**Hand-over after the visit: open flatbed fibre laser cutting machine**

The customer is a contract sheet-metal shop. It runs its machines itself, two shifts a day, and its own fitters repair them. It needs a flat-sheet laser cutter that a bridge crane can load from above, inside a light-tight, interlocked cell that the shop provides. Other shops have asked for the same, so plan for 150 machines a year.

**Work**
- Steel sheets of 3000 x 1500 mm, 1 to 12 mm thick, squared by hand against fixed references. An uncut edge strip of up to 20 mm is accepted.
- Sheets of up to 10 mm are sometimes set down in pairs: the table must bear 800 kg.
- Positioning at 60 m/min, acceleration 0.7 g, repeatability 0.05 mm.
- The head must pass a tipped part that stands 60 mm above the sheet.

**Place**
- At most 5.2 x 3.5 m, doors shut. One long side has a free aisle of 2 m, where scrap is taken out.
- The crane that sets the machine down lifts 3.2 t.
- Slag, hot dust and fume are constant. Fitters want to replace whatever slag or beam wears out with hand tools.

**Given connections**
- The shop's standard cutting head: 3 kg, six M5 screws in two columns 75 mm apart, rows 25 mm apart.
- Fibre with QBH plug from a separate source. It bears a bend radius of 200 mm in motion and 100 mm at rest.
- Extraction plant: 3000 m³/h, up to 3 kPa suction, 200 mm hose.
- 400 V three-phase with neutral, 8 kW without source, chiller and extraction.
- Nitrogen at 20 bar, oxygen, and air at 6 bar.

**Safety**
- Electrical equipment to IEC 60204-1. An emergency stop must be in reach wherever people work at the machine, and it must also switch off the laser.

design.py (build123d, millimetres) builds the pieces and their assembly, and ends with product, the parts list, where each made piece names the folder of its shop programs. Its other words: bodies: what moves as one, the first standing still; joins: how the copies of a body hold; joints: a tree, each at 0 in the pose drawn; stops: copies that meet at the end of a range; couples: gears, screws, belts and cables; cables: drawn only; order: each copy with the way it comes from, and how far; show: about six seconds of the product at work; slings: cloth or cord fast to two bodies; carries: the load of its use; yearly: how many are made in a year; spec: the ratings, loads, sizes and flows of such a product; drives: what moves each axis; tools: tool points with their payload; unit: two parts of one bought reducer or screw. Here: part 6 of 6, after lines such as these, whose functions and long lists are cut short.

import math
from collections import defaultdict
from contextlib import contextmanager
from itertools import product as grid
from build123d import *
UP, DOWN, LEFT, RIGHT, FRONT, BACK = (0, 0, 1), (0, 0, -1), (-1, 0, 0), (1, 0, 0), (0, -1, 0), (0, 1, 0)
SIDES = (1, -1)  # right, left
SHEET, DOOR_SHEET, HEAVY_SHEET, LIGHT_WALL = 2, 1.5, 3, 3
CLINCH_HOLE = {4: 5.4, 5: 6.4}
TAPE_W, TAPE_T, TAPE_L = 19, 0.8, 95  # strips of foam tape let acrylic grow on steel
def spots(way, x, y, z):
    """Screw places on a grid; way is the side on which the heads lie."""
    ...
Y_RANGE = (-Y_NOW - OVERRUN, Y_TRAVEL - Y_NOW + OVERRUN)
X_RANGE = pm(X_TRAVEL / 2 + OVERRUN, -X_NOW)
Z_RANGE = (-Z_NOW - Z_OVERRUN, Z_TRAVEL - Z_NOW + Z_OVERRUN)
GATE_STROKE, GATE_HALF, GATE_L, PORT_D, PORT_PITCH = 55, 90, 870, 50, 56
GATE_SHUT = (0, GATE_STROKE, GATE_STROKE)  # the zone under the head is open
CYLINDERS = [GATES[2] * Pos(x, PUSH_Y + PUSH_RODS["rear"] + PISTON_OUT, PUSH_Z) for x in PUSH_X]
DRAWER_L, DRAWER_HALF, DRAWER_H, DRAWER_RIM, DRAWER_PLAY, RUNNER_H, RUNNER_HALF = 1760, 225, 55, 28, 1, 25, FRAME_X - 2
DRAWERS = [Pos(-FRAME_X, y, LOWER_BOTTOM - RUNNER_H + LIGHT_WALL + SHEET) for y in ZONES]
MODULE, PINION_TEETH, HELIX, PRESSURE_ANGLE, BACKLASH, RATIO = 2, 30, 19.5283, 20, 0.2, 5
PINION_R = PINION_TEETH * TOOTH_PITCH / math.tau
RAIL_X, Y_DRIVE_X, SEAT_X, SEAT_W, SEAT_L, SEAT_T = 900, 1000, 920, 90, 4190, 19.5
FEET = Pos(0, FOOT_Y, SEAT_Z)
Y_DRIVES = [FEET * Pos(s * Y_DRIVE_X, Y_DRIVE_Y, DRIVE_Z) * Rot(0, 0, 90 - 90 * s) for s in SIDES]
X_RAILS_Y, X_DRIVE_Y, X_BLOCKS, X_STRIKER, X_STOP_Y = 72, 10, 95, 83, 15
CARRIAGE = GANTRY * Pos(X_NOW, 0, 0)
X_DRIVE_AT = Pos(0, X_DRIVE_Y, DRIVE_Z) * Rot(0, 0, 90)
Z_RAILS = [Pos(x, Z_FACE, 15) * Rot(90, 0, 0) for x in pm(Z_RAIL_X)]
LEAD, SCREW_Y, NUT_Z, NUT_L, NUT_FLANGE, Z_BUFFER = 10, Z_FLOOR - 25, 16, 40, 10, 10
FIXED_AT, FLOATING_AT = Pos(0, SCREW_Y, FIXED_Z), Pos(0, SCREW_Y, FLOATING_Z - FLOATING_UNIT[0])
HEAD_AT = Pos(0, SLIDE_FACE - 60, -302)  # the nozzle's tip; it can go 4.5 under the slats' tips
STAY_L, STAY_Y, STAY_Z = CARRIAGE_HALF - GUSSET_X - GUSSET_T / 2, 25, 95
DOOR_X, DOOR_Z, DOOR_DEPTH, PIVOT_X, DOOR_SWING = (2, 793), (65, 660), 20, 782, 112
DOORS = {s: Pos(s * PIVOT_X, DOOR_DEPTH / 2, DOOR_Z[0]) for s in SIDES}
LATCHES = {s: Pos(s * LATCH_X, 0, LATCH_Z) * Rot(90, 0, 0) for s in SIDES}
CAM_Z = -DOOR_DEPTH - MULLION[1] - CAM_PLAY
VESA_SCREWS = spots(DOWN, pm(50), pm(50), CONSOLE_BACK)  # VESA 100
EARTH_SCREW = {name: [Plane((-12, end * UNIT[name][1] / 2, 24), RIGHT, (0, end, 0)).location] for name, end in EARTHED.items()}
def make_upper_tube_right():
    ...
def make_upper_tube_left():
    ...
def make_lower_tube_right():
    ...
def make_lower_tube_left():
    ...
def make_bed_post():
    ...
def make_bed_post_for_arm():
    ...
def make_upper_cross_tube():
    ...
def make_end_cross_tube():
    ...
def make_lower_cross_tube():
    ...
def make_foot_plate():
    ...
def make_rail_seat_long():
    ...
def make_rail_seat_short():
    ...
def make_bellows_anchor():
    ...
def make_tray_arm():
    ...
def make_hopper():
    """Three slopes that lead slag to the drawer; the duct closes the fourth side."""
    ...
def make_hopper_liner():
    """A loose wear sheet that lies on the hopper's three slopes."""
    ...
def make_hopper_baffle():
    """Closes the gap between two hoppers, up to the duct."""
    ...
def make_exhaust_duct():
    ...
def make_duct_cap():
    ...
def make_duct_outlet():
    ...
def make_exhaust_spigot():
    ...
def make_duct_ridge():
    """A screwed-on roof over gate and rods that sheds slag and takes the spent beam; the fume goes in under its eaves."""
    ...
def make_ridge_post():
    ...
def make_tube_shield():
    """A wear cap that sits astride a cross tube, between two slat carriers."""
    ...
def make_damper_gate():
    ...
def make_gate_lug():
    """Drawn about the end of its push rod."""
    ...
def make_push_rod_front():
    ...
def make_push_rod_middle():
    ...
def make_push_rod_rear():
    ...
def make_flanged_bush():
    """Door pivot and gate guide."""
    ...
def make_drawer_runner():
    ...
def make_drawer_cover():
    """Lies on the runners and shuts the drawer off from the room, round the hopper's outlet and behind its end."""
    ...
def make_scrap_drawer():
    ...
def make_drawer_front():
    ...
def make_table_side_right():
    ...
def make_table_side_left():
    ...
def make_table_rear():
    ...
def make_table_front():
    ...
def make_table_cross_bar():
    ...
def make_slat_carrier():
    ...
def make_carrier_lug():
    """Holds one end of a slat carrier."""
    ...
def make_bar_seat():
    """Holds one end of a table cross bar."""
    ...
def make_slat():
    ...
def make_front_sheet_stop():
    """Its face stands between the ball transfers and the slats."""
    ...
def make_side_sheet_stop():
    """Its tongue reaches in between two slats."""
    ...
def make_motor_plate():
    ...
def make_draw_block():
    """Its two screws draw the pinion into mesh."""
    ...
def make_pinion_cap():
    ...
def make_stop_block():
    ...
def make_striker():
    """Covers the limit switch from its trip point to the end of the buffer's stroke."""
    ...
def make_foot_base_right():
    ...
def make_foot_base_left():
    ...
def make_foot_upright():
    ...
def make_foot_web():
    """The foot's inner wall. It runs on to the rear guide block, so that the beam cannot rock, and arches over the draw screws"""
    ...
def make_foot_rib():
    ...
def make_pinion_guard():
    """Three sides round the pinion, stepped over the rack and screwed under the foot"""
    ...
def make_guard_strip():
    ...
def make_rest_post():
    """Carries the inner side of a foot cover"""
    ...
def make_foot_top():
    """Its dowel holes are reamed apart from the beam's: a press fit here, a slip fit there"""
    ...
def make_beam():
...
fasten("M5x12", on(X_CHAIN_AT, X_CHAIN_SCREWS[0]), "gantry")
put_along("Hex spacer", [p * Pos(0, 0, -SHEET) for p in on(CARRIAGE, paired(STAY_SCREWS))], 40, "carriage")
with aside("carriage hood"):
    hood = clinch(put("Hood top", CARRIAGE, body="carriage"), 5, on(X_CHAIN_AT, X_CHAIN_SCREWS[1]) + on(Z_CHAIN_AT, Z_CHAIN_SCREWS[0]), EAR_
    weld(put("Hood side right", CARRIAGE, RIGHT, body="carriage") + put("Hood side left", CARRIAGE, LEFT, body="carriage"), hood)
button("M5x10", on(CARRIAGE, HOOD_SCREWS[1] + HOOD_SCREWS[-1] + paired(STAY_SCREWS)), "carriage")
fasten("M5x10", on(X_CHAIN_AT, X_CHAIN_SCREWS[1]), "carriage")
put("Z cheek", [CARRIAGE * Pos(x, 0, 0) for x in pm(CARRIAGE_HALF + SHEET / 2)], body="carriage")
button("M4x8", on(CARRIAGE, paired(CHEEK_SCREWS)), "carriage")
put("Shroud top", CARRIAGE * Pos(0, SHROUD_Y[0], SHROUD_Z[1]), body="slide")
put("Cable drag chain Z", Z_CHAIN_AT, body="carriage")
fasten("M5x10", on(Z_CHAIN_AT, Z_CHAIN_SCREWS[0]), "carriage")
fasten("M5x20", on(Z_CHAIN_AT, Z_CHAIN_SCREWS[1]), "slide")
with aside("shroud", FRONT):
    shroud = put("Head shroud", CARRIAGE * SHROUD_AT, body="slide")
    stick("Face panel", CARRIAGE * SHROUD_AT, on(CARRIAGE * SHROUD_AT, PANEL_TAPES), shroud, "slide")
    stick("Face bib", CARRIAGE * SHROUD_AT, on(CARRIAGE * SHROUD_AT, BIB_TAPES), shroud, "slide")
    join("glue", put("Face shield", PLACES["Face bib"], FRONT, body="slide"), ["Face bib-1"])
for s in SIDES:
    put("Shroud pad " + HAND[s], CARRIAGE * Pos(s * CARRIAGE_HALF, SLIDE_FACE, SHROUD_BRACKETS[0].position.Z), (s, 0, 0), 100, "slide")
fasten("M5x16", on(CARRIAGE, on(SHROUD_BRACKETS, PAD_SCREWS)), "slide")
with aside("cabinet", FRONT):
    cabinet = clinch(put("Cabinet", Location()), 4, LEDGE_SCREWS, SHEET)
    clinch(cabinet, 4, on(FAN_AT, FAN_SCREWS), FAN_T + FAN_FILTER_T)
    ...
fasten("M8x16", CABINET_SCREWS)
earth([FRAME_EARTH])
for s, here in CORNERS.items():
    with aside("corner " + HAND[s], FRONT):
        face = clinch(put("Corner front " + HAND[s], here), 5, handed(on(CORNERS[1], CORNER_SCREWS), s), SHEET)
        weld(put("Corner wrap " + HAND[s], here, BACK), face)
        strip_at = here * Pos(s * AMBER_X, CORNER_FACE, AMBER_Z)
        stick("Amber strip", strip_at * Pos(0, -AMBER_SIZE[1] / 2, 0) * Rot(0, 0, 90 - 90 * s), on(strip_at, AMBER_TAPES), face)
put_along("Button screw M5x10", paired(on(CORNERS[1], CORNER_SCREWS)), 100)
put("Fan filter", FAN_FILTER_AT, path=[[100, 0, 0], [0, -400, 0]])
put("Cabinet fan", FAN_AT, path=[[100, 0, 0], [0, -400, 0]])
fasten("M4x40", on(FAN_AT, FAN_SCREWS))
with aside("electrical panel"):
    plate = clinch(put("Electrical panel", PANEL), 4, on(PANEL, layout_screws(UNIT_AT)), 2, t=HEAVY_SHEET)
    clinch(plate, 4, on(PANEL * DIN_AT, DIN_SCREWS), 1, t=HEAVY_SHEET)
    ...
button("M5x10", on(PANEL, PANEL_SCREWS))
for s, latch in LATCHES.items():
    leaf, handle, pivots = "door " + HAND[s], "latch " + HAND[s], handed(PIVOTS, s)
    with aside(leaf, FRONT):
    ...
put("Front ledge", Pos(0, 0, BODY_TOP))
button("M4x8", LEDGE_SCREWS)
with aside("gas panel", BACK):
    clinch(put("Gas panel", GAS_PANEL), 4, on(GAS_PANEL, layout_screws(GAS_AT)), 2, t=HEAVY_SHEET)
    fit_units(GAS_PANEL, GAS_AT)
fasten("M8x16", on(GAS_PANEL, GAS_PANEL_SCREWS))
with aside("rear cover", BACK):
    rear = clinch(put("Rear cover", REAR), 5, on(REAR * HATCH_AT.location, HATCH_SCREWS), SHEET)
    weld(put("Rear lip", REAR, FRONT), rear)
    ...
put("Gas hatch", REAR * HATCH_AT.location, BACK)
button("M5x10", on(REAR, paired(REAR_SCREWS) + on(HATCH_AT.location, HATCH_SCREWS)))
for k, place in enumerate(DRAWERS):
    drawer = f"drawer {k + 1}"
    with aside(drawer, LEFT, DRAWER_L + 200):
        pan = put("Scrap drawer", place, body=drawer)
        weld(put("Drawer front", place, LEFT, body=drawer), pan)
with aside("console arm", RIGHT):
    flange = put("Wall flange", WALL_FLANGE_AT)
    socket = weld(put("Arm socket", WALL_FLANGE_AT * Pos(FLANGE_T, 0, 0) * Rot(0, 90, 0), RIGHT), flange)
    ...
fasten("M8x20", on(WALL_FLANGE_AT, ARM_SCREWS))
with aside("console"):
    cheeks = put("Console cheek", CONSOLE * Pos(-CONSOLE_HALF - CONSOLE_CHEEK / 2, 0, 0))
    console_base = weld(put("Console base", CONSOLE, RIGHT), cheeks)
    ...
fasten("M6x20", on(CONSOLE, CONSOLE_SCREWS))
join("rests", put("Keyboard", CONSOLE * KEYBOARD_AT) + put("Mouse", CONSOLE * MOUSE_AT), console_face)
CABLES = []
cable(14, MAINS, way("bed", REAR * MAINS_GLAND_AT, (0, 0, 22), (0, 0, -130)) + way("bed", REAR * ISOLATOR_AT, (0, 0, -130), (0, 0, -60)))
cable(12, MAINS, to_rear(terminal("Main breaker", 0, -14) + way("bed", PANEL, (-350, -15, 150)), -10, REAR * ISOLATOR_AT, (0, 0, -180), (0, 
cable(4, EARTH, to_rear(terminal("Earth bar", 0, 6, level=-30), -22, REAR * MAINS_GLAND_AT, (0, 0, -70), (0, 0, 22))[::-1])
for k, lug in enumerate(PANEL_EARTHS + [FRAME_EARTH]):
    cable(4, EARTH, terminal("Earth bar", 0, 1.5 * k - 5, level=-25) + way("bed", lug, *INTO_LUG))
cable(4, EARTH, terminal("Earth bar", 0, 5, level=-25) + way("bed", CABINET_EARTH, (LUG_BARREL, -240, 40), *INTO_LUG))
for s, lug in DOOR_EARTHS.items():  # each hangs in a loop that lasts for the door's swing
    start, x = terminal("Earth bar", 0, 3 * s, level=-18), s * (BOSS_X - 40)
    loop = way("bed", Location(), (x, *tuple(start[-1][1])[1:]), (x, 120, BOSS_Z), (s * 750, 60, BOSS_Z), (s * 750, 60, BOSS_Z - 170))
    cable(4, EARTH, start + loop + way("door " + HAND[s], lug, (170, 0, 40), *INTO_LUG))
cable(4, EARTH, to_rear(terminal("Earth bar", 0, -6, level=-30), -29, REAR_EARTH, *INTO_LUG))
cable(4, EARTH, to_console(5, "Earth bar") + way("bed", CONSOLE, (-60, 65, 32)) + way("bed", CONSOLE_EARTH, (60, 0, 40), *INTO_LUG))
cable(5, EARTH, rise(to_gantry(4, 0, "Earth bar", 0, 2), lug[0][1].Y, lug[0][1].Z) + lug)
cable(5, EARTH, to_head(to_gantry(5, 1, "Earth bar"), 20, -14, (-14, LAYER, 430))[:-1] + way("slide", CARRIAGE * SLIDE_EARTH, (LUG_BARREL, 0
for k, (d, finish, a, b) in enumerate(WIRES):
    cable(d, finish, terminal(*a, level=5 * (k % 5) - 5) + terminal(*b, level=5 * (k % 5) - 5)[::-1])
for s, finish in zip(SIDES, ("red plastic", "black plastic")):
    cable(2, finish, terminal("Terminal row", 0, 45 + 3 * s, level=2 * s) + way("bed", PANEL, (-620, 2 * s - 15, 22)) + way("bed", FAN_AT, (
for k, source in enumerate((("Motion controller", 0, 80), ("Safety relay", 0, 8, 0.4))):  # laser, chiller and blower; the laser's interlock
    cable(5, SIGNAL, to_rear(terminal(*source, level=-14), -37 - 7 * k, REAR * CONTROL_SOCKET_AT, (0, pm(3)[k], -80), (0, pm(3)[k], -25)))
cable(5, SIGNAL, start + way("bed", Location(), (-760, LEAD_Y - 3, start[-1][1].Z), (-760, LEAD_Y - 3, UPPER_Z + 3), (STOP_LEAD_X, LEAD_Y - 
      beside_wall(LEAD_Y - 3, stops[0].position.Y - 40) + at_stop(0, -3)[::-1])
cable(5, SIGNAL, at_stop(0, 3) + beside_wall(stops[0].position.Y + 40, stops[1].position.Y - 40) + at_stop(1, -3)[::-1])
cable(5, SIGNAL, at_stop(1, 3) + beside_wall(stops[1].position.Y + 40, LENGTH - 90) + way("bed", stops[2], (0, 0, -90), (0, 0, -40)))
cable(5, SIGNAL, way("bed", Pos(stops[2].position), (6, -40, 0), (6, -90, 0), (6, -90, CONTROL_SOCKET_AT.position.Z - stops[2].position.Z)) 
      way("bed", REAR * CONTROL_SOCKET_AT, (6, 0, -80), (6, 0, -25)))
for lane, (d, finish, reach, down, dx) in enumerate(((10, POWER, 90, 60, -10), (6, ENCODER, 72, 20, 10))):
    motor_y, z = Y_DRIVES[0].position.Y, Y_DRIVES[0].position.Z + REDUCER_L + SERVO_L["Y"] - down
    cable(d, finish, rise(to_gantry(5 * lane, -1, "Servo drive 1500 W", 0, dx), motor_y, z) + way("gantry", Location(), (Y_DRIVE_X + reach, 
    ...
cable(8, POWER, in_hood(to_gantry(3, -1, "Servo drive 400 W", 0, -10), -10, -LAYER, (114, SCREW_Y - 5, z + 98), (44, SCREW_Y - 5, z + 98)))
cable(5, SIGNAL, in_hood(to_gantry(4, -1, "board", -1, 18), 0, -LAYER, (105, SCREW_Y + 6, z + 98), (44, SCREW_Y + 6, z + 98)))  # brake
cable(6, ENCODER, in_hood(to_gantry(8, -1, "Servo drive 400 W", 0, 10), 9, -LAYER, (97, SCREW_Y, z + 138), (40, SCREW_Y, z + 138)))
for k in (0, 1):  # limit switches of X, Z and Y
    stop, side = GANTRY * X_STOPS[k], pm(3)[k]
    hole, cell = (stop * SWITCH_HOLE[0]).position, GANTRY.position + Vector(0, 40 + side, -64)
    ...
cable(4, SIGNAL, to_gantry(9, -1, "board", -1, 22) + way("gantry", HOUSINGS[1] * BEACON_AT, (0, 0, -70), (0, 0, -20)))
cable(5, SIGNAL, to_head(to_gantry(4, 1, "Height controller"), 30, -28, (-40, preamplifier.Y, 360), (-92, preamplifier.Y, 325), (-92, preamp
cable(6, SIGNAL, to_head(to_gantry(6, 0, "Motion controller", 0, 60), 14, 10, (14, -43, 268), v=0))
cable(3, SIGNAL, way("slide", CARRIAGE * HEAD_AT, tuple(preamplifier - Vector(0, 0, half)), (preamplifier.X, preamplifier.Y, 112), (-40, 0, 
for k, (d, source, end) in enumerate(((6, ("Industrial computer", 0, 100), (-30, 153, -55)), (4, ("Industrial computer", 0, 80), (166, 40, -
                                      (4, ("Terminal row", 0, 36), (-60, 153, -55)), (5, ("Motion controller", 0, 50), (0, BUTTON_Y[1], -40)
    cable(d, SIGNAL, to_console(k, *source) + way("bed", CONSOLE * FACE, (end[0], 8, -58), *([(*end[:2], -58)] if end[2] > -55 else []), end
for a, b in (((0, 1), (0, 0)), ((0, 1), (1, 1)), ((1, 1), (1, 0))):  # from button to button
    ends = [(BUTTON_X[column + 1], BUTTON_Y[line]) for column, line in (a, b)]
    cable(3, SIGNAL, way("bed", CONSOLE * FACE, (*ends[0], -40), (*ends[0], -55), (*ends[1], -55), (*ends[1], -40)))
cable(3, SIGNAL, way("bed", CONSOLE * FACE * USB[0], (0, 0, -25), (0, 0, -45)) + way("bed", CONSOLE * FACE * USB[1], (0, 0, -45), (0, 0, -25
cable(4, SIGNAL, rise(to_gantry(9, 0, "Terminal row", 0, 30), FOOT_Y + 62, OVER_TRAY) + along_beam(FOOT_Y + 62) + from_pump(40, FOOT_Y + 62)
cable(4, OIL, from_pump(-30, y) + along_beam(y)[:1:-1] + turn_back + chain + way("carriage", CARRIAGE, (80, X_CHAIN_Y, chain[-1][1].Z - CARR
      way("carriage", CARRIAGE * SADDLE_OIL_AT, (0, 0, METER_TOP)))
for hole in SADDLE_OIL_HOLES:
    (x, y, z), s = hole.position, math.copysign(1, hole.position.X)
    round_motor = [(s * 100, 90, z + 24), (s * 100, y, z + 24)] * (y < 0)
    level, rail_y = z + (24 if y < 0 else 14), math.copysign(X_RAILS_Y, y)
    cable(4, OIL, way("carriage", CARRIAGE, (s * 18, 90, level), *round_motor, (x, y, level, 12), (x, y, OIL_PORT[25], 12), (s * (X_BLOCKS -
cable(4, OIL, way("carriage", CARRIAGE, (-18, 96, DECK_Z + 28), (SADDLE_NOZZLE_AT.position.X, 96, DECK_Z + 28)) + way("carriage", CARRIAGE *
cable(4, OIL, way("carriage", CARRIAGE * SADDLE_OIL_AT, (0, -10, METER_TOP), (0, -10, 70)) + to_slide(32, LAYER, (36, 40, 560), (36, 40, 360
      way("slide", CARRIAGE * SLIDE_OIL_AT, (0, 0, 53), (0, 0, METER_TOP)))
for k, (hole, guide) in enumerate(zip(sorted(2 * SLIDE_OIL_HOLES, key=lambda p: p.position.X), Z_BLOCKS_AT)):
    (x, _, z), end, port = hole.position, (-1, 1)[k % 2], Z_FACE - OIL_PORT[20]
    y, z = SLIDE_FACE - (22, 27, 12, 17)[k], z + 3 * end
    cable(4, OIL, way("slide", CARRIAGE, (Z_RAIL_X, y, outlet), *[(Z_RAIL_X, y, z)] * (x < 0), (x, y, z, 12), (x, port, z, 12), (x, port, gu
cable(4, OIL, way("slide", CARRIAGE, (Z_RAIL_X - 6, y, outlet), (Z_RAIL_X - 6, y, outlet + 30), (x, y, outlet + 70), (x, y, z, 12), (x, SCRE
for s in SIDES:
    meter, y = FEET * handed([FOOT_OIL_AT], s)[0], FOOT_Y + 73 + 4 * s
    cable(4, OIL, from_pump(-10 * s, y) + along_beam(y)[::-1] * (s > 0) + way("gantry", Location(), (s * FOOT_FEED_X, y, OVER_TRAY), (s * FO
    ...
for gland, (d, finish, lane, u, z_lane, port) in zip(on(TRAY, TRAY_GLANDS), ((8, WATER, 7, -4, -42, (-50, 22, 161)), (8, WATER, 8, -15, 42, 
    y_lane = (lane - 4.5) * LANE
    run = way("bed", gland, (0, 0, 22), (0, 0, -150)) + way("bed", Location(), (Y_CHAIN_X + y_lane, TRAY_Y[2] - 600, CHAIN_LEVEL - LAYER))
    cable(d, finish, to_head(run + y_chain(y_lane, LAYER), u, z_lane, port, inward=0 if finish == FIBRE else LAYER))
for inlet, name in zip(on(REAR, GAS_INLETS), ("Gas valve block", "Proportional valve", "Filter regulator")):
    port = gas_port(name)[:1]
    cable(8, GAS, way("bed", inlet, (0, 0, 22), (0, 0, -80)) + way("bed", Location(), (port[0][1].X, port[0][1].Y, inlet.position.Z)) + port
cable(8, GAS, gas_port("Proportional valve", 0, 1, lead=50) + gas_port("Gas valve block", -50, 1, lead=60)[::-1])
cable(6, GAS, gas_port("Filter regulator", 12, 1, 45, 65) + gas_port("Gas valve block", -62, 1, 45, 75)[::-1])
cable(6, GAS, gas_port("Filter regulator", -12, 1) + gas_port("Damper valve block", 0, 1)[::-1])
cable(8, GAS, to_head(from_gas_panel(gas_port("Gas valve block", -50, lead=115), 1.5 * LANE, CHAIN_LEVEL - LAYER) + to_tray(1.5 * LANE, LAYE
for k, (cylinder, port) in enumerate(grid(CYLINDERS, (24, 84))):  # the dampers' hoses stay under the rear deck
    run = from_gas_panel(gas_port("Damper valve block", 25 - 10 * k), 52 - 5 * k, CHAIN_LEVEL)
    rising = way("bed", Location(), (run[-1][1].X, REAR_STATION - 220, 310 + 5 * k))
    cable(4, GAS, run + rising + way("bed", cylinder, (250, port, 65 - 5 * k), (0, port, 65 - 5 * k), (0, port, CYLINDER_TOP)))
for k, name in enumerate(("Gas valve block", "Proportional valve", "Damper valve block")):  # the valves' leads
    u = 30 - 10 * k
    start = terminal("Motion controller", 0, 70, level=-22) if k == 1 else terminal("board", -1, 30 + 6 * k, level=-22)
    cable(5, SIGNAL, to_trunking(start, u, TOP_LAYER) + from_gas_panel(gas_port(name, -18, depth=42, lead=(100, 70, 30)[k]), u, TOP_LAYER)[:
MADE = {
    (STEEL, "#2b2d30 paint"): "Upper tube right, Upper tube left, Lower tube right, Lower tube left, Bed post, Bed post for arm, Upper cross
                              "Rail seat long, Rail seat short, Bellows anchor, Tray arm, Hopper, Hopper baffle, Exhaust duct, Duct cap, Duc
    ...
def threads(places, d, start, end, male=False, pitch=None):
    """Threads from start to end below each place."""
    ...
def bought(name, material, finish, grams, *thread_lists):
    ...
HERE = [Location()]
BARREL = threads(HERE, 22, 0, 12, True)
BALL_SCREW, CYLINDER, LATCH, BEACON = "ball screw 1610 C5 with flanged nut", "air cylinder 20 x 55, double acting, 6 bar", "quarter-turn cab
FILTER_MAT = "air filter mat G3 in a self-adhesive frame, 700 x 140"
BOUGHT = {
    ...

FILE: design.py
    "Levelling foot": bought("levelling foot 110, M20", "steel", "blackened steel", 1700, threads(HERE, 20, -40, -145, True)),
    "Ball transfer": bought("ball transfer unit 19, two-hole flange", "steel", "zinc steel", 90),
    "Damper cylinder": bought(CYLINDER, "aluminium", "aluminium", 260), "Damper rod": bought(CYLINDER, "steel", "chrome", 70, threads(spots(BACK, 0, 0, 0), 6, 0, 12, True)),
    "Trunking": bought("steel cable trunking 120 x 60", "steel", "zinc steel", 14000),
    "Servo drive 1500 W": bought("servo drive 400 V 1.5 kW, 5.4 A, 14 A peak, 24 V control supply, quick stop, safe torque off", "PC-ABS V0", "dark grey plastic", 2200, threads(EARTH_SCREW["Servo drive 1500 W"], 5, 0, 11)),
    "Servo drive 1000 W": bought("servo drive 400 V 1 kW, 3.5 A, 11 A peak, 24 V control supply, quick stop, safe torque off", "PC-ABS V0", "dark grey plastic", 2000, threads(EARTH_SCREW["Servo drive 1000 W"], 5, 0, 11)),
    "Servo drive 400 W": bought("servo drive 230 V 400 W, 2.8 A, 9 A peak, 24 V control supply, quick stop, safe torque off", "PC-ABS V0", "dark grey plastic", 1000, threads(EARTH_SCREW["Servo drive 400 W"], 5, 0, 11)),
    "Motion controller": bought("four-axis laser motion controller 24 V 12 W", "steel", "black paint", 900),
    "Height controller": bought("capacitive height controller 24 V 6 W", "steel", "black paint", 600),
    "Height preamplifier": bought("preamplifier for the capacitive nozzle", "aluminium", "aluminium", 80),
    "Industrial computer": bought("fanless industrial computer 24 V 45 W", "aluminium", "aluminium", 2600),
    "Mains filter": bought("mains filter for three phases and neutral, 400 V 25 A", "steel", "zinc steel", 1200, threads(EARTH_SCREW["Mains filter"], 5, 0, 11)),
    "Earth bar": bought("earth bar, 16 ways", "brass", "brass", 200),
    "Gas valve block": bought("manifold of three solenoid and check valves 24 V 15 W, 25 bar, cleaned for oxygen", "brass", "brass", 2200),
    "Proportional valve": bought("proportional pressure valve 24 V 3 W, 0 to 1 MPa, cleaned for oxygen", "aluminium", "aluminium", 350),
    "Filter regulator": bought("air filter regulator with gauge, oil filter and activated carbon filter", "aluminium", "aluminium", 400),
    "Damper valve block": bought("manifold of three 5/2 solenoid valves 24 V 3 W", "aluminium", "aluminium", 350),
    "Oil pump": bought("central lubrication pump 24 V 20 W, 2 l, with timer", "PC", "light grey plastic", 2900),
    "Oil metering block": bought("oil metering block, 5 ways and a through port", "brass", "brass", 150),
    "Oil nozzle": bought("oil drip nozzle M8 for 4 mm tube", "brass", "brass", 12, threads(HERE, 8, 0, 12, True)),
    "Earth lug": bought("earth ring lug M5 with lock teeth", "brass", "nickel", 3),
    "DIN rail": bought("DIN rail 35 x 7.5", "steel", "zinc steel", 190),
    "Main breaker": bought("four-pole circuit breaker 400 V C16, three phases and neutral", "PA6-GF30 V0", "light grey plastic", 460),
    "Control breaker": bought("two-pole circuit breaker 230 V C4", "PA6-GF30 V0", "light grey plastic", 230),
    "Contactor": bought("three-pole contactor 400 V 25 A, 24 V coil, mirror contact", "PA6-GF30 V0", "grey plastic", 500),
    "Safety relay": bought("dual-channel safety relay 24 V, monitored reset, instant and 0.3 s delayed contacts", "PA6-GF30 V0", "yellow plastic", 350),
    "Power supply": bought("rail power supply 230 V to 24 V 10 A", "aluminium", "aluminium", 1000),
    "Terminal row": bought("row of 24 rail terminals, ten with 5 x 20 fuses of 1 to 4 A", "PA6-GF30 V0", "grey plastic", 240),
    "Neutral terminal": bought("three bridged rail terminals for the neutral", "PA6-GF30 V0", "blue plastic", 30),
    "Cabinet fan": bought("guarded fan 120, 24 V 4 W", "PBT-GF30", "black plastic", 200),
    "Fan filter": bought("air filter cassette for a 120 fan, mat G4", "ABS", "black plastic", 50),
    "Door filter": bought(FILTER_MAT, "ABS", "dark grey plastic", 160), "Filter gasket": bought(FILTER_MAT, "foam", "grey plastic", 13),
    **{f"{colour} button": bought(f"{colour.lower()} push button 22 mm, 24 V", "PC", f"{shade} plastic", 40, BARREL) for colour, shade in (("Green", "#4fa83c"), ("Red", "#d6362f"), ("Blue", "#4a86c5"))},
    "Emergency stop": bought("emergency stop button 22 mm, two channels", "PC", "#d6362f plastic", 70, BARREL),
    "USB socket": bought("panel USB socket 22 mm", "PC", "light grey plastic", 20, BARREL),
    "Main switch": bought("lockable four-pole main switch 400 V 32 A", "PA6-GF30 V0", "red plastic", 200, BARREL),
    "Control socket": bought("circular panel socket 22 mm, 19 poles, keyed", "brass", "nickel", 60, BARREL),
    "Beacon base": bought(BEACON, "PC", "black plastic", 90, BARREL), "Beacon lens": bought(BEACON, "PC", "#c8202a plastic", 40),
    "Gland": bought("cable gland M22", "PA6", "black plastic", 15, BARREL),
    "Bulkhead coupling": bought("bulkhead hose coupling M22, 25 bar, cleaned for oxygen", "brass", "nickel", 60, BARREL),
    "Panel nut": bought("lock nut M22 x 1.5", "brass", "nickel", 8, threads(HERE, 22, 0, -5)),
    "Grommet": bought("grommet 22", "rubber", "black rubber", 3), "Blind grommet": bought("blind grommet 50", "rubber", "black rubber", 16),
    "Split grommet": bought("split grommet for an 8 mm cable", "rubber", "black rubber", 18),
    "Wall grommet": bought("grommet strip for 2 mm sheet, 560 long", "rubber", "black rubber", 8), "Cabinet grommet": bought("dust-tight cable entry grommet 116 x 60 with foam rubber strips", "rubber", "black rubber", 40),
    "Hex spacer": bought("hexagon spacer M5 x 15, male and female", "steel", "zinc steel", 6, threads(HERE, 5, 0, 10), threads(HERE, 5, STAY_L, STAY_L + 8, True)),
    "Heavy washer": bought("hardened washer DIN 6340 8.4", "steel", "blackened steel", 11), "Washer": {"bought": "ISO7089 M8"},
    "Wide washer": bought("washer DIN 9021 5.3", "steel", "zinc steel", 1.5),
    "Foam tape": bought(f"double-sided acrylic foam tape {TAPE_W} x {TAPE_T}, {TAPE_L} long", "foam", "grey plastic", 1),
    "Latch body": bought(LATCH, "zinc", "grey paint", 120, threads(HERE, 22, 0, -CAM_Z, True)), "Latch handle": bought(LATCH, "zinc", "chrome", 90, threads(HERE, 5, HEAVY_SHEET - CAM_Z - 0.2, -CAM_Z - 10)),
    "Monitor": bought("open-frame monitor 15 inch, 24 V 20 W", "steel", "#8d98bd plastic", 2800, threads(VESA_SCREWS, 4, SHEET, SHEET + 10)),
    "Keyboard": bought("cordless compact keyboard", "ABS", "black plastic", 400), "Mouse": bought("cordless mouse", "ABS", "black plastic", 80),
    "Foot nut": {"bought": "ISO4032 M20"}, "Dowel": {"bought": "ISO2338 8x30"}, **{f"Clinch nut M{m}": {"bought": f"CLINCH M{m}"} for m in CLINCH_HOLE}, "Standoff": {"bought": "STANDOFF M3x10"},
    **{name: {"bought": name.replace(kind, standard)} for name in PLACES for kind, standard in STANDARD.items() if name.startswith(kind)}}


def placed(piece, places):
    return [place * piece for place in places]


if __name__ == "__main__":
    assembly = Compound(children=[
        *placed(make_pleated_bellows_front(), PLACES["Pleated bellows front"]),  # Pleated bellows front
        *placed(make_pleated_bellows_rear(), PLACES["Pleated bellows rear"]),  # Pleated bellows rear
        *placed(make_pleated_bellows_left(), PLACES["Pleated bellows left"]),  # Pleated bellows left
        *placed(make_pleated_bellows_right(), PLACES["Pleated bellows right"]),  # Pleated bellows right
        *placed(make_cable_drag_chain_y(), PLACES["Cable drag chain Y"]),  # Cable drag chain Y
        *placed(make_cable_drag_chain_x(), PLACES["Cable drag chain X"]),  # Cable drag chain X
        *placed(make_cable_drag_chain_z(), PLACES["Cable drag chain Z"]),  # Cable drag chain Z
        *placed(make_lower_tube_right(), PLACES["Lower tube right"]),  # Lower tube right
        *placed(make_lower_cross_tube(), PLACES["Lower cross tube"]),  # Lower cross tube
        *placed(make_lower_tube_left(), PLACES["Lower tube left"]),  # Lower tube left
        *placed(make_bed_post_for_arm(), PLACES["Bed post for arm"]),  # Bed post for arm
        *placed(make_bed_post(), PLACES["Bed post"]),  # Bed post
        *placed(make_upper_tube_right(), PLACES["Upper tube right"]),  # Upper tube right
        *placed(make_upper_tube_left(), PLACES["Upper tube left"]),  # Upper tube left
        *placed(make_end_cross_tube(), PLACES["End cross tube"]),  # End cross tube
        *placed(make_upper_cross_tube(), PLACES["Upper cross tube"]),  # Upper cross tube
        *placed(make_exhaust_duct(), PLACES["Exhaust duct"]),  # Exhaust duct
        *placed(make_duct_cap(), PLACES["Duct cap"]),  # Duct cap
        *placed(make_duct_outlet(), PLACES["Duct outlet"]),  # Duct outlet
        *placed(make_exhaust_spigot(), PLACES["Exhaust spigot"]),  # Exhaust spigot
        *placed(make_duct_ridge(), PLACES["Duct ridge"]),  # Duct ridge
        *placed(make_ridge_post(), PLACES["Ridge post"]),  # Ridge post
        *placed(make_tube_shield(), PLACES["Tube shield"]),  # Tube shield
        *placed(make_hopper(), PLACES["Hopper"]),  # Hopper
        *placed(make_hopper_baffle(), PLACES["Hopper baffle"]),  # Hopper baffle
        *placed(make_hopper_liner(), PLACES["Hopper liner"]),  # Hopper liner
        *placed(make_foot_plate(), PLACES["Foot plate"]),  # Foot plate
        *placed(make_drawer_runner(), PLACES["Drawer runner"]),  # Drawer runner
        *placed(make_drawer_cover(), PLACES["Drawer cover"]),  # Drawer cover
        *placed(make_tray_arm(), PLACES["Tray arm"]),  # Tray arm
        *placed(make_rail_seat_long(), PLACES["Rail seat long"]),  # Rail seat long
        *placed(make_rail_seat_short(), PLACES["Rail seat short"]),  # Rail seat short
        *placed(make_bellows_anchor(), PLACES["Bellows anchor"]),  # Bellows anchor
        *placed(make_levelling_foot(), PLACES["Levelling foot"]),  # Levelling foot
        *placed(make_foot_nut(), PLACES["Foot nut"]),  # Foot nut
        *placed(make_damper_cylinder(), PLACES["Damper cylinder"]),  # Damper cylinder
        *placed(make_damper_rod(), PLACES["Damper rod"]),  # Damper rod
        *placed(make_damper_gate(), PLACES["Damper gate"]),  # Damper gate
        *placed(make_gate_lug(), PLACES["Gate lug"]),  # Gate lug
        *placed(make_push_rod_front(), PLACES["Push rod front"]),  # Push rod front
        *placed(make_push_rod_middle(), PLACES["Push rod middle"]),  # Push rod middle
        *placed(make_push_rod_rear(), PLACES["Push rod rear"]),  # Push rod rear
        *placed(make_flanged_bush(), PLACES["Flanged bush"]),  # Flanged bush
        *placed(make_trunking(), PLACES["Trunking"]),  # Trunking
        *placed(make_y_rail(), PLACES["Y rail"]),  # Y rail
        *placed(make_y_rack(), PLACES["Y rack"]),  # Y rack
        *placed(make_y_block(), PLACES["Y block"]),  # Y block
        *placed(make_buffer(), PLACES["Buffer"]),  # Buffer
        *placed(make_stop_block(), PLACES["Stop block"]),  # Stop block
        *placed(make_limit_switch(), PLACES["Limit switch"]),  # Limit switch
        *placed(make_table_front(), PLACES["Table front"]),  # Table front
        *placed(make_table_side_right(), PLACES["Table side right"]),  # Table side right
        *placed(make_table_side_left(), PLACES["Table side left"]),  # Table side left
        *placed(make_table_rear(), PLACES["Table rear"]),  # Table rear
        *placed(make_carrier_lug(), PLACES["Carrier lug"]),  # Carrier lug
        *placed(make_bar_seat(), PLACES["Bar seat"]),  # Bar seat
        *placed(make_slat_carrier(), PLACES["Slat carrier"]),  # Slat carrier
        *placed(make_table_cross_bar(), PLACES["Table cross bar"]),  # Table cross bar
        *placed(make_slat(), PLACES["Slat"]),  # Slat
        *placed(make_ball_transfer(), PLACES["Ball transfer"]),  # Ball transfer
        *placed(make_front_sheet_stop(), PLACES["Front sheet stop"]),  # Front sheet stop
        *placed(make_side_sheet_stop(), PLACES["Side sheet stop"]),  # Side sheet stop
        *placed(make_side_wall_right_front(), PLACES["Side wall right front"]),  # Side wall right front
        *placed(make_side_wall_right_rear(), PLACES["Side wall right rear"]),  # Side wall right rear
        *placed(make_side_wall_left_front(), PLACES["Side wall left front"]),  # Side wall left front
        *placed(make_side_wall_left_rear(), PLACES["Side wall left rear"]),  # Side wall left rear
        *placed(make_wall_grommet(), PLACES["Wall grommet"]),  # Wall grommet
        *placed(make_chain_tray_front(), PLACES["Chain tray front"]),  # Chain tray front
        *placed(make_clinch_nut_m5(), PLACES["Clinch nut M5"]),  # Clinch nut M5
        *placed(make_chain_tray_rear(), PLACES["Chain tray rear"]),  # Chain tray rear
        *placed(make_tray_end(), PLACES["Tray end"]),  # Tray end
        *placed(make_tray_bearer(), PLACES["Tray bearer"]),  # Tray bearer
        *placed(make_bulkhead_coupling(), PLACES["Bulkhead coupling"]),  # Bulkhead coupling
        *placed(make_panel_nut(), PLACES["Panel nut"]),  # Panel nut
        *placed(make_split_grommet(), PLACES["Split grommet"]),  # Split grommet
        *placed(make_tray_lid(), PLACES["Tray lid"]),  # Tray lid
        *placed(make_clinch_nut_m4(), PLACES["Clinch nut M4"]),  # Clinch nut M4
        *placed(make_beam(), PLACES["Beam"]),  # Beam
        *placed(make_x_rail(), PLACES["X rail"]),  # X rail
        *placed(make_x_rack(), PLACES["X rack"]),  # X rack
        *placed(make_x_block(), PLACES["X block"]),  # X block
        *placed(make_foot_base_right(), PLACES["Foot base right"]),  # Foot base right
        *placed(make_foot_base_left(), PLACES["Foot base left"]),  # Foot base left
        *placed(make_foot_rib(), PLACES["Foot rib"]),  # Foot rib
        *placed(make_foot_upright(), PLACES["Foot upright"]),  # Foot upright
        *placed(make_foot_web(), PLACES["Foot web"]),  # Foot web
        *placed(make_foot_top(), PLACES["Foot top"]),  # Foot top
        *placed(make_flare_lug(), PLACES["Flare lug"]),  # Flare lug
        *placed(make_rest_post(), PLACES["Rest post"]),  # Rest post
        *placed(make_pinion_guard(), PLACES["Pinion guard"]),  # Pinion guard
        *placed(make_guard_strip(), PLACES["Guard strip"]),  # Guard strip
        *placed(make_dowel(), PLACES["Dowel"]),  # Dowel
        *placed(make_oil_metering_block(), PLACES["Oil metering block"]),  # Oil metering block
        *placed(make_oil_nozzle(), PLACES["Oil nozzle"]),  # Oil nozzle
        *placed(make_striker(), PLACES["Striker"]),  # Striker
        *placed(make_beam_end_plate(), PLACES["Beam end plate"]),  # Beam end plate
        *placed(make_earth_lug(), PLACES["Earth lug"]),  # Earth lug
        *placed(make_washer(), PLACES["Washer"]),  # Washer
        *placed(make_reducer_case(), PLACES["Reducer case"]),  # Reducer case
        *placed(make_reducer_output(), PLACES["Reducer output"]),  # Reducer output
        *placed(make_reducer_input(), PLACES["Reducer input"]),  # Reducer input
        *placed(make_motor_plate(), PLACES["Motor plate"]),  # Motor plate
        *placed(make_pinion(), PLACES["Pinion"]),  # Pinion
        *placed(make_pinion_cap(), PLACES["Pinion cap"]),  # Pinion cap
        *placed(make_y_motor(), PLACES["Y motor"]),  # Y motor
        *placed(make_y_rotor(), PLACES["Y rotor"]),  # Y rotor
        *placed(make_draw_block(), PLACES["Draw block"]),  # Draw block
        *placed(make_heavy_washer(), PLACES["Heavy washer"]),  # Heavy washer
        *placed(make_saddle(), PLACES["Saddle"]),  # Saddle
        *placed(make_gusset(), PLACES["Gusset"]),  # Gusset
        *placed(make_x_motor(), PLACES["X motor"]),  # X motor
        *placed(make_x_rotor(), PLACES["X rotor"]),  # X rotor
        *placed(make_z_base(), PLACES["Z base"]),  # Z base
        *placed(make_z_rail(), PLACES["Z rail"]),  # Z rail
        *placed(make_z_block(), PLACES["Z block"]),  # Z block
        *placed(make_ball_screw(), PLACES["Ball screw"]),  # Ball screw
        *placed(make_ball_nut(), PLACES["Ball nut"]),  # Ball nut
        *placed(make_nut_block(), PLACES["Nut block"]),  # Nut block
        *placed(make_z_buffer(), PLACES["Z buffer"]),  # Z buffer
        *placed(make_floating_bearing_unit(), PLACES["Floating bearing unit"]),  # Floating bearing unit
        *placed(make_floating_bearing_ring(), PLACES["Floating bearing ring"]),  # Floating bearing ring
        *placed(make_fixed_bearing_unit(), PLACES["Fixed bearing unit"]),  # Fixed bearing unit
        *placed(make_fixed_bearing_rings(), PLACES["Fixed bearing rings"]),  # Fixed bearing rings
        *placed(make_bearing_nut(), PLACES["Bearing nut"]),  # Bearing nut
        *placed(make_coupling(), PLACES["Coupling"]),  # Coupling
        *placed(make_z_motor_bracket(), PLACES["Z motor bracket"]),  # Z motor bracket
        *placed(make_z_motor(), PLACES["Z motor"]),  # Z motor
        *placed(make_z_rotor(), PLACES["Z rotor"]),  # Z rotor
        *placed(make_z_slide(), PLACES["Z slide"]),  # Z slide
        *placed(make_z_flag(), PLACES["Z flag"]),  # Z flag
        *placed(make_cutting_head(), PLACES["Cutting head"]),  # Cutting head
        *placed(make_nozzle(), PLACES["Nozzle"]),  # Nozzle
        *placed(make_height_preamplifier(), PLACES["Height preamplifier"]),  # Height preamplifier
        *placed(make_shroud_bracket(), PLACES["Shroud bracket"]),  # Shroud bracket
        *placed(make_chain_mast(), PLACES["Chain mast"]),  # Chain mast
        *placed(make_rear_deck(), PLACES["Rear deck"]),  # Rear deck
        *placed(make_foot_skirt(), PLACES["Foot skirt"]),  # Foot skirt
        *placed(make_foot_flare_right(), PLACES["Foot flare right"]),  # Foot flare right
        *placed(make_foot_flare_left(), PLACES["Foot flare left"]),  # Foot flare left
        *placed(make_beam_tray(), PLACES["Beam tray"]),  # Beam tray
        *placed(make_housing_floor_right(), PLACES["Housing floor right"]),  # Housing floor right
        *placed(make_chain_box(), PLACES["Chain box"]),  # Chain box
        *placed(make_chain_box_floor(), PLACES["Chain box floor"]),  # Chain box floor
        *placed(make_floor_rib_right(), PLACES["Floor rib right"]),  # Floor rib right
        *placed(make_housing_hood_right(), PLACES["Housing hood right"]),  # Housing hood right
        *placed(make_housing_outer_wall(), PLACES["Housing outer wall"]),  # Housing outer wall
        *placed(make_housing_inner_wall_right(), PLACES["Housing inner wall right"]),  # Housing inner wall right
        *placed(make_housing_inner_wall_left(), PLACES["Housing inner wall left"]),  # Housing inner wall left
        *placed(make_end_cap(), PLACES["End cap"]),  # End cap
        *placed(make_spacer_post(), PLACES["Spacer post"]),  # Spacer post
        *placed(make_cap_strip(), PLACES["Cap strip"]),  # Cap strip
        *placed(make_foam_tape(), PLACES["Foam tape"]),  # Foam tape
        *placed(make_beacon_base(), PLACES["Beacon base"]),  # Beacon base
        *placed(make_beacon_lens(), PLACES["Beacon lens"]),  # Beacon lens
        *placed(make_housing_floor_left(), PLACES["Housing floor left"]),  # Housing floor left
        *placed(make_floor_rib_left(), PLACES["Floor rib left"]),  # Floor rib left
        *placed(make_oil_pump(), PLACES["Oil pump"]),  # Oil pump
        *placed(make_housing_hood_left(), PLACES["Housing hood left"]),  # Housing hood left
        *placed(make_hood_floor(), PLACES["Hood floor"]),  # Hood floor
        *placed(make_hex_spacer(), PLACES["Hex spacer"]),  # Hex spacer
        *placed(make_hood_top(), PLACES["Hood top"]),  # Hood top
        *placed(make_hood_side_right(), PLACES["Hood side right"]),  # Hood side right
        *placed(make_hood_side_left(), PLACES["Hood side left"]),  # Hood side left
        *placed(make_z_cheek(), PLACES["Z cheek"]),  # Z cheek
        *placed(make_shroud_top(), PLACES["Shroud top"]),  # Shroud top
        *placed(make_head_shroud(), PLACES["Head shroud"]),  # Head shroud
        *placed(make_face_panel(), PLACES["Face panel"]),  # Face panel
        *placed(make_face_bib(), PLACES["Face bib"]),  # Face bib
        *placed(make_face_shield(), PLACES["Face shield"]),  # Face shield
        *placed(make_shroud_pad_right(), PLACES["Shroud pad right"]),  # Shroud pad right
        *placed(make_shroud_pad_left(), PLACES["Shroud pad left"]),  # Shroud pad left
        *placed(make_cabinet(), PLACES["Cabinet"]),  # Cabinet
        *placed(make_cabinet_floor(), PLACES["Cabinet floor"]),  # Cabinet floor
        *placed(make_mullion(), PLACES["Mullion"]),  # Mullion
        *placed(make_door_header(), PLACES["Door header"]),  # Door header
        *placed(make_earth_boss(), PLACES["Earth boss"]),  # Earth boss
        *placed(make_grommet(), PLACES["Grommet"]),  # Grommet
        *placed(make_blind_grommet(), PLACES["Blind grommet"]),  # Blind grommet
        *placed(make_cabinet_grommet(), PLACES["Cabinet grommet"]),  # Cabinet grommet
        *placed(make_corner_front_right(), PLACES["Corner front right"]),  # Corner front right
        *placed(make_corner_wrap_right(), PLACES["Corner wrap right"]),  # Corner wrap right
        *placed(make_amber_strip(), PLACES["Amber strip"]),  # Amber strip
        *placed(make_corner_front_left(), PLACES["Corner front left"]),  # Corner front left

        *placed(make_corner_wrap_left(), PLACES["Corner wrap left"]),  # Corner wrap left
        *placed(make_cabinet_fan(), PLACES["Cabinet fan"]),  # Cabinet fan
        *placed(make_fan_filter(), PLACES["Fan filter"]),  # Fan filter
        *placed(make_door_filter(), PLACES["Door filter"]),  # Door filter
        *placed(make_filter_gasket(), PLACES["Filter gasket"]),  # Filter gasket
        *placed(make_electrical_panel(), PLACES["Electrical panel"]),  # Electrical panel
        *placed(make_standoff(), PLACES["Standoff"]),  # Standoff
        *placed(make_interface_board(), PLACES["Interface board"]),  # Interface board
        *placed(make_din_rail(), PLACES["DIN rail"]),  # DIN rail
        *placed(make_main_breaker(), PLACES["Main breaker"]),  # Main breaker
        *placed(make_control_breaker(), PLACES["Control breaker"]),  # Control breaker
        *placed(make_contactor(), PLACES["Contactor"]),  # Contactor
        *placed(make_safety_relay(), PLACES["Safety relay"]),  # Safety relay
        *placed(make_power_supply(), PLACES["Power supply"]),  # Power supply
        *placed(make_terminal_row(), PLACES["Terminal row"]),  # Terminal row
        *placed(make_neutral_terminal(), PLACES["Neutral terminal"]),  # Neutral terminal
        *placed(make_servo_drive_1500_w(), PLACES["Servo drive 1500 W"]),  # Servo drive 1500 W
        *placed(make_servo_drive_1000_w(), PLACES["Servo drive 1000 W"]),  # Servo drive 1000 W
        *placed(make_servo_drive_400_w(), PLACES["Servo drive 400 W"]),  # Servo drive 400 W
        *placed(make_motion_controller(), PLACES["Motion controller"]),  # Motion controller
        *placed(make_height_controller(), PLACES["Height controller"]),  # Height controller
        *placed(make_industrial_computer(), PLACES["Industrial computer"]),  # Industrial computer
        *placed(make_mains_filter(), PLACES["Mains filter"]),  # Mains filter
        *placed(make_earth_bar(), PLACES["Earth bar"]),  # Earth bar
        *placed(make_door_right(), PLACES["Door right"]),  # Door right
        *placed(make_latch_body(), PLACES["Latch body"]),  # Latch body
        *placed(make_latch_handle(), PLACES["Latch handle"]),  # Latch handle
        *placed(make_latch_cam(), PLACES["Latch cam"]),  # Latch cam
        *placed(make_wide_washer(), PLACES["Wide washer"]),  # Wide washer
        *placed(make_door_left(), PLACES["Door left"]),  # Door left
        *placed(make_front_ledge(), PLACES["Front ledge"]),  # Front ledge
        *placed(make_gas_panel(), PLACES["Gas panel"]),  # Gas panel
        *placed(make_gas_valve_block(), PLACES["Gas valve block"]),  # Gas valve block
        *placed(make_proportional_valve(), PLACES["Proportional valve"]),  # Proportional valve
        *placed(make_filter_regulator(), PLACES["Filter regulator"]),  # Filter regulator
        *placed(make_damper_valve_block(), PLACES["Damper valve block"]),  # Damper valve block
        *placed(make_rear_cover(), PLACES["Rear cover"]),  # Rear cover
        *placed(make_rear_lip(), PLACES["Rear lip"]),  # Rear lip
        *placed(make_rear_cover_end(), PLACES["Rear cover end"]),  # Rear cover end
        *placed(make_gland(), PLACES["Gland"]),  # Gland
        *placed(make_main_switch(), PLACES["Main switch"]),  # Main switch
        *placed(make_control_socket(), PLACES["Control socket"]),  # Control socket
        *placed(make_gas_hatch(), PLACES["Gas hatch"]),  # Gas hatch
        *placed(make_scrap_drawer(), PLACES["Scrap drawer"]),  # Scrap drawer
        *placed(make_drawer_front(), PLACES["Drawer front"]),  # Drawer front
        *placed(make_wall_flange(), PLACES["Wall flange"]),  # Wall flange
        *placed(make_arm_socket(), PLACES["Arm socket"]),  # Arm socket
        *placed(make_console_arm(), PLACES["Console arm"]),  # Console arm
        *placed(make_elbow_half(), PLACES["Elbow half"]),  # Elbow half
        *placed(make_console_post(), PLACES["Console post"]),  # Console post
        *placed(make_post_flange(), PLACES["Post flange"]),  # Post flange
        *placed(make_console_cheek(), PLACES["Console cheek"]),  # Console cheek
        *placed(make_console_base(), PLACES["Console base"]),  # Console base
        *placed(make_console_doubler(), PLACES["Console doubler"]),  # Console doubler
        *placed(make_console_face(), PLACES["Console face"]),  # Console face
        *placed(make_emergency_stop(), PLACES["Emergency stop"]),  # Emergency stop
        *placed(make_blue_button(), PLACES["Blue button"]),  # Blue button
        *placed(make_green_button(), PLACES["Green button"]),  # Green button
        *placed(make_red_button(), PLACES["Red button"]),  # Red button
        *placed(make_usb_socket(), PLACES["USB socket"]),  # USB socket
        *placed(make_console_back(), PLACES["Console back"]),  # Console back
        *placed(make_monitor(), PLACES["Monitor"]),  # Monitor
        *placed(make_keyboard(), PLACES["Keyboard"]),  # Keyboard
        *placed(make_mouse(), PLACES["Mouse"]),  # Mouse
        *placed(screw("ISO4762", 5, 12), PLACES["Cap screw M5x12"]),  # Cap screw M5x12
        *placed(screw("ISO7380", 5, 12), PLACES["Button screw M5x12"]),  # Button screw M5x12
        *placed(screw("ISO4762", 4, 40), PLACES["Cap screw M4x40"]),  # Cap screw M4x40
        *placed(screw("ISO7380", 5, 10), PLACES["Button screw M5x10"]),  # Button screw M5x10
        *placed(screw("ISO4762", 8, 30), PLACES["Cap screw M8x30"]),  # Cap screw M8x30
        *placed(screw("ISO4762", 6, 30), PLACES["Cap screw M6x30"]),  # Cap screw M6x30
        *placed(screw("ISO4762", 8, 65), PLACES["Cap screw M8x65"]),  # Cap screw M8x65
        *placed(screw("ISO4762", 3, 12), PLACES["Cap screw M3x12"]),  # Cap screw M3x12
        *placed(screw("ISO4762", 8, 16), PLACES["Cap screw M8x16"]),  # Cap screw M8x16
        *placed(screw("ISO7380", 4, 8), PLACES["Button screw M4x8"]),  # Button screw M4x8
        *placed(screw("ISO10642", 6, 20), PLACES["Countersunk screw M6x20"]),  # Countersunk screw M6x20
        *placed(screw("ISO4762", 6, 25), PLACES["Cap screw M6x25"]),  # Cap screw M6x25
        *placed(screw("ISO4762", 10, 35), PLACES["Cap screw M10x35"]),  # Cap screw M10x35
        *placed(screw("ISO10642", 6, 25), PLACES["Countersunk screw M6x25"]),  # Countersunk screw M6x25
        *placed(screw("ISO4762", 8, 25), PLACES["Cap screw M8x25"]),  # Cap screw M8x25
        *placed(screw("ISO4762", 6, 35), PLACES["Cap screw M6x35"]),  # Cap screw M6x35
        *placed(screw("ISO4762", 6, 20), PLACES["Cap screw M6x20"]),  # Cap screw M6x20
        *placed(screw("ISO4762", 5, 20), PLACES["Cap screw M5x20"]),  # Cap screw M5x20
        *placed(screw("ISO4762", 6, 45), PLACES["Cap screw M6x45"]),  # Cap screw M6x45
        *placed(screw("ISO4762", 5, 16), PLACES["Cap screw M5x16"]),  # Cap screw M5x16
        *placed(screw("ISO4762", 6, 12), PLACES["Cap screw M6x12"]),  # Cap screw M6x12
        *placed(screw("ISO4762", 5, 10), PLACES["Cap screw M5x10"]),  # Cap screw M5x10
        *placed(screw("ISO4762", 10, 30), PLACES["Cap screw M10x30"]),  # Cap screw M10x30
        *placed(screw("ISO4762", 5, 40), PLACES["Cap screw M5x40"]),  # Cap screw M5x40
        *placed(screw("ISO4762", 3, 8), PLACES["Cap screw M3x8"]),  # Cap screw M3x8
        *placed(screw("ISO4762", 8, 20), PLACES["Cap screw M8x20"]),  # Cap screw M8x20
    ])

PINION_TURN = math.degrees(1 / PINION_R)  # degrees a millimetre
EFFICIENCY = 0.95


def thrust(newton_metres):
    return round(newton_metres * RATIO * EFFICIENCY * 1000 / PINION_R)


def joint(name, kind, base, moves, place, axis, span=None, **more):
    return {"name": name, "type": kind, "on": base, "moves": moves, "at": list(place.position), "axis": list(axis), **({"range": list(span)} if span else {}), **more}


RACK_DRIVES = (("Y right", "Y", "gantry", Y_DRIVES[0], 1, "Y rack-1"), ("Y left", "Y", "gantry", Y_DRIVES[1], -1, "Y rack-2"), ("X", "X", "carriage", CARRIAGE * X_DRIVE_AT, -1, "X rack-1"))

product = {
    "name": "Fibre laser cutting machine 3015",
    "yearly": 150,
    "pieces": {**{name: {"folder": name.lower().replace(" ", "_"), "material": material, "finish": finish} for (material, finish), names in MADE.items() for name in names.split(", ")}, **BOUGHT},
    "bodies": dict(BODIES),
    "joins": JOINS,
    "joints": [joint("Y", "slide", "bed", "gantry", FEET * Pos(RAIL_X, 0, 20), BACK, Y_RANGE),
               joint("X", "slide", "gantry", "carriage", CARRIAGE * Pos(0, -X_RAILS_Y, 15), RIGHT, X_RANGE),
               joint("Z", "slide", "carriage", "slide", CARRIAGE * Z_RAILS[1] * Pos(0, 0, 12), UP, Z_RANGE),
               *(joint(f"{name} {part}", "hinge", body, f"{name} {part}", place, UP) for name, _, body, place, _, _ in RACK_DRIVES for part in ("pinion", "rotor")),
               joint("Z screw", "hinge", "carriage", "Z screw", CARRIAGE * FIXED_AT, UP),
               *(joint(f"damper {k + 1}", "slide", "bed", f"damper {k + 1}", CYLINDERS[k], BACK, (shut - GATE_STROKE, shut)) for k, shut in enumerate(GATE_SHUT)),
               *(joint(f"drawer {k + 1}", "slide", "bed", f"drawer {k + 1}", place, LEFT, (0, DRAWER_L), comes_out=True) for k, place in enumerate(DRAWERS)),
               *(joint("door " + HAND[s], "hinge", "bed", "door " + HAND[s], DOORS[s], (0, 0, s), (0, DOOR_SWING), after={"latch " + HAND[s]: 90}) for s in SIDES),
               *(joint("latch " + HAND[s], "hinge", "door " + HAND[s], "latch " + HAND[s], LATCHES[s], (0, -s, 0), (0, 90), holds_by=[f"Latch body-{k + 1}", f"Latch handle-{k + 1}"]) for k, s in enumerate(SIDES))],
    "stops": [*({"joint": "Y", "at": at, "between": [f"Striker-{k + 1}", f"Buffer-{k + 1}"]} for k, at in enumerate(Y_RANGE)),
              *({"joint": "X", "at": at, "between": [f"Striker-{k + 5}", f"Buffer-{k + 5}"]} for k, at in enumerate(X_RANGE)),
              *({"joint": "Z", "at": at, "between": ["Ball nut-1", f"Z buffer-{k + 1}"]} for k, at in enumerate(Z_RANGE))],
    "couples": [*({"follows": name + " pinion", "drive": axis, "ratio": sense * PINION_TURN, "between": [f"Pinion-{k + 1}", on_rack], "unit": True} for k, (name, axis, _, _, sense, on_rack) in enumerate(RACK_DRIVES)),
                *({"follows": name + " rotor", "drive": name + " pinion", "ratio": RATIO, "between": [f"Reducer input-{k + 1}", f"Reducer output-{k + 1}"], "unit": True} for k, (name, *_) in enumerate(RACK_DRIVES)),
                {"follows": "Z screw", "drive": "Z", "ratio": -360 / LEAD, "between": ["Ball screw-1", "Ball nut-1"], "unit": True}],
    # Y has a motor on each side, kept in step by the controller; its thrust is that of both, though only the right one is named
    "drives": [{"joint": "Y", "by": ["Y motor-1", "Y rotor-1"], "rated": 2 * thrust(7.2), "peak": 2 * thrust(18), "speed": 1000, "brake": False},
               {"joint": "X", "by": ["X motor-1", "X rotor-1"], "rated": thrust(4.8), "peak": thrust(12), "speed": 1000, "brake": False},
               {"joint": "Z", "by": ["Z motor-1", "Z rotor-1"], "rated": 720, "peak": 1800, "speed": 500, "brake": True},
               *({"joint": f"damper {k}", "by": [f"Damper cylinder-{k}", f"Damper rod-{k}"], "rated": 120, "peak": 140, "speed": 100} for k in (1, 2, 3))],
    "tools": [{"on": "Nozzle-1", "at": list((CARRIAGE * HEAD_AT).position), "payload_kg": 3}],
    # The bellows fold, and the chains, which are pinned plastic links, roll between the two bodies that hold their ends.
    "slings": [*([f"Pleated bellows {name}-{k}", "bed", "gantry"] for name in ("front", "rear") for k in (1, 2)),
               *([f"Pleated bellows {name}-1", "gantry", "carriage"] for name in ("left", "right")),
               ["Cable drag chain Y-1", "bed", "gantry"], ["Cable drag chain X-1", "gantry", "carriage"], ["Cable drag chain Z-1", "carriage", "slide"]],

    # Supply rails
    #   400 V three-phase, 16 A: rear gland, main switch, main breaker, filter, two contactors in series, the X and Y drives.
    #   Neutral: through the fourth pole of main switch, main breaker and filter to the neutral terminal, and from there to both control breakers.
    #   230 V, 4 A, twice: L1 and neutral from the filter through the first control breaker to the power supply; L2 from the contactors and neutral through the second to the Z drive.
    #   24 V, 10 A: power supply, fused terminals; to computer, monitor, controllers, the drives' logic, focus, safety relay, interface board, oil pump and fan (8.7 A in all).
    #   24 V safe, 2 A: from the safety relay to the board's outputs, so a stop drops the Z brake and shuts the gas.
    #   Earth: from the gland to the earth bar, and from there a lead to each drive, filter, power supply, panel, frame, cabinet, door, rear cover, console, gantry and slide.
    # Y motors (4.6 A, 12 A peak), X motor (3.2 A, 8 A peak): own drive, 10 mm cable of 4 x 1.5 mm2 and 6 mm encoder cable, through the Y chain (X: and the X chain).
    # Z motor (2.8 A, 7 A peak): own drive, 8 mm and 6 mm cables through the Y and X chains; its brake (0.3 A) on board output 1 by a 5 mm cable.
    # Beacon: board output 2. Gas valves: outputs 3 to 5. Damper valves: outputs 6 to 8. Proportional valve: 0 to 10 V from the motion controller.
    # Eight limit switches: board inputs 1 to 8; Y inside the upper tubes, X inside the beam, Z through the Y and X chains.
    # Height sensor: preamplifier on the slide, then through all three chains to the height controller, beside the fibre, two water tubes and the gas hose.
    # Focus motor (0.6 A): supply and 0 to 10 V from the motion controller, by a 6 mm cable through all three chains.
    # Emergency stop: five buttons, one of them on a floor post that is still to be added here, and the cell's door contacts in series on two channels. The safety relay at once opens the laser's interlock, tells the controller and has each drive brake at peak torque;
    #   after 0.3 s it opens their safe-torque-off inputs and both contactors. Only the blue button resets it, through the contactors' mirror contacts.
    # Laser source, chiller and blower: motion controller, by the control socket. Green and red buttons: motion controller. Screen and USB: computer. Fan: fused terminal.
    "cables": CABLES,
    "order": ORDER,
    "show": [{"move": {"Z": 65}, "seconds": 0.4}, {"move": {"X": -850, "Y": 250, "damper 1": -GATE_STROKE, "damper 2": GATE_STROKE}, "seconds": 1.3}, {"move": {"Z": -24}, "seconds": 0.4}, {"light": True, "seconds": 0.3},
             {"move": {"Y": 900}, "seconds": 1}, {"move": {"X": -250}, "seconds": 0.9}, {"move": {"Y": 250}, "seconds": 1}, {"move": {"X": -850}, "seconds": 0.9},
             {"move": {"Z": 65}, "seconds": 0.4}],
    "carries": [{"on": slats, "newtons": 7850}],
    "spec": {"grams": 2900000, "volts": 400, "watts": 8000,
             "flows": [{"of": "nitrogen", "bar": 20, "in": list((CARRIAGE * HEAD_AT * Pos(50, 0, 120)).position), "out": list((CARRIAGE * HEAD_AT * Pos(0, 0, 2)).position), "bore": 1.5}]},
}
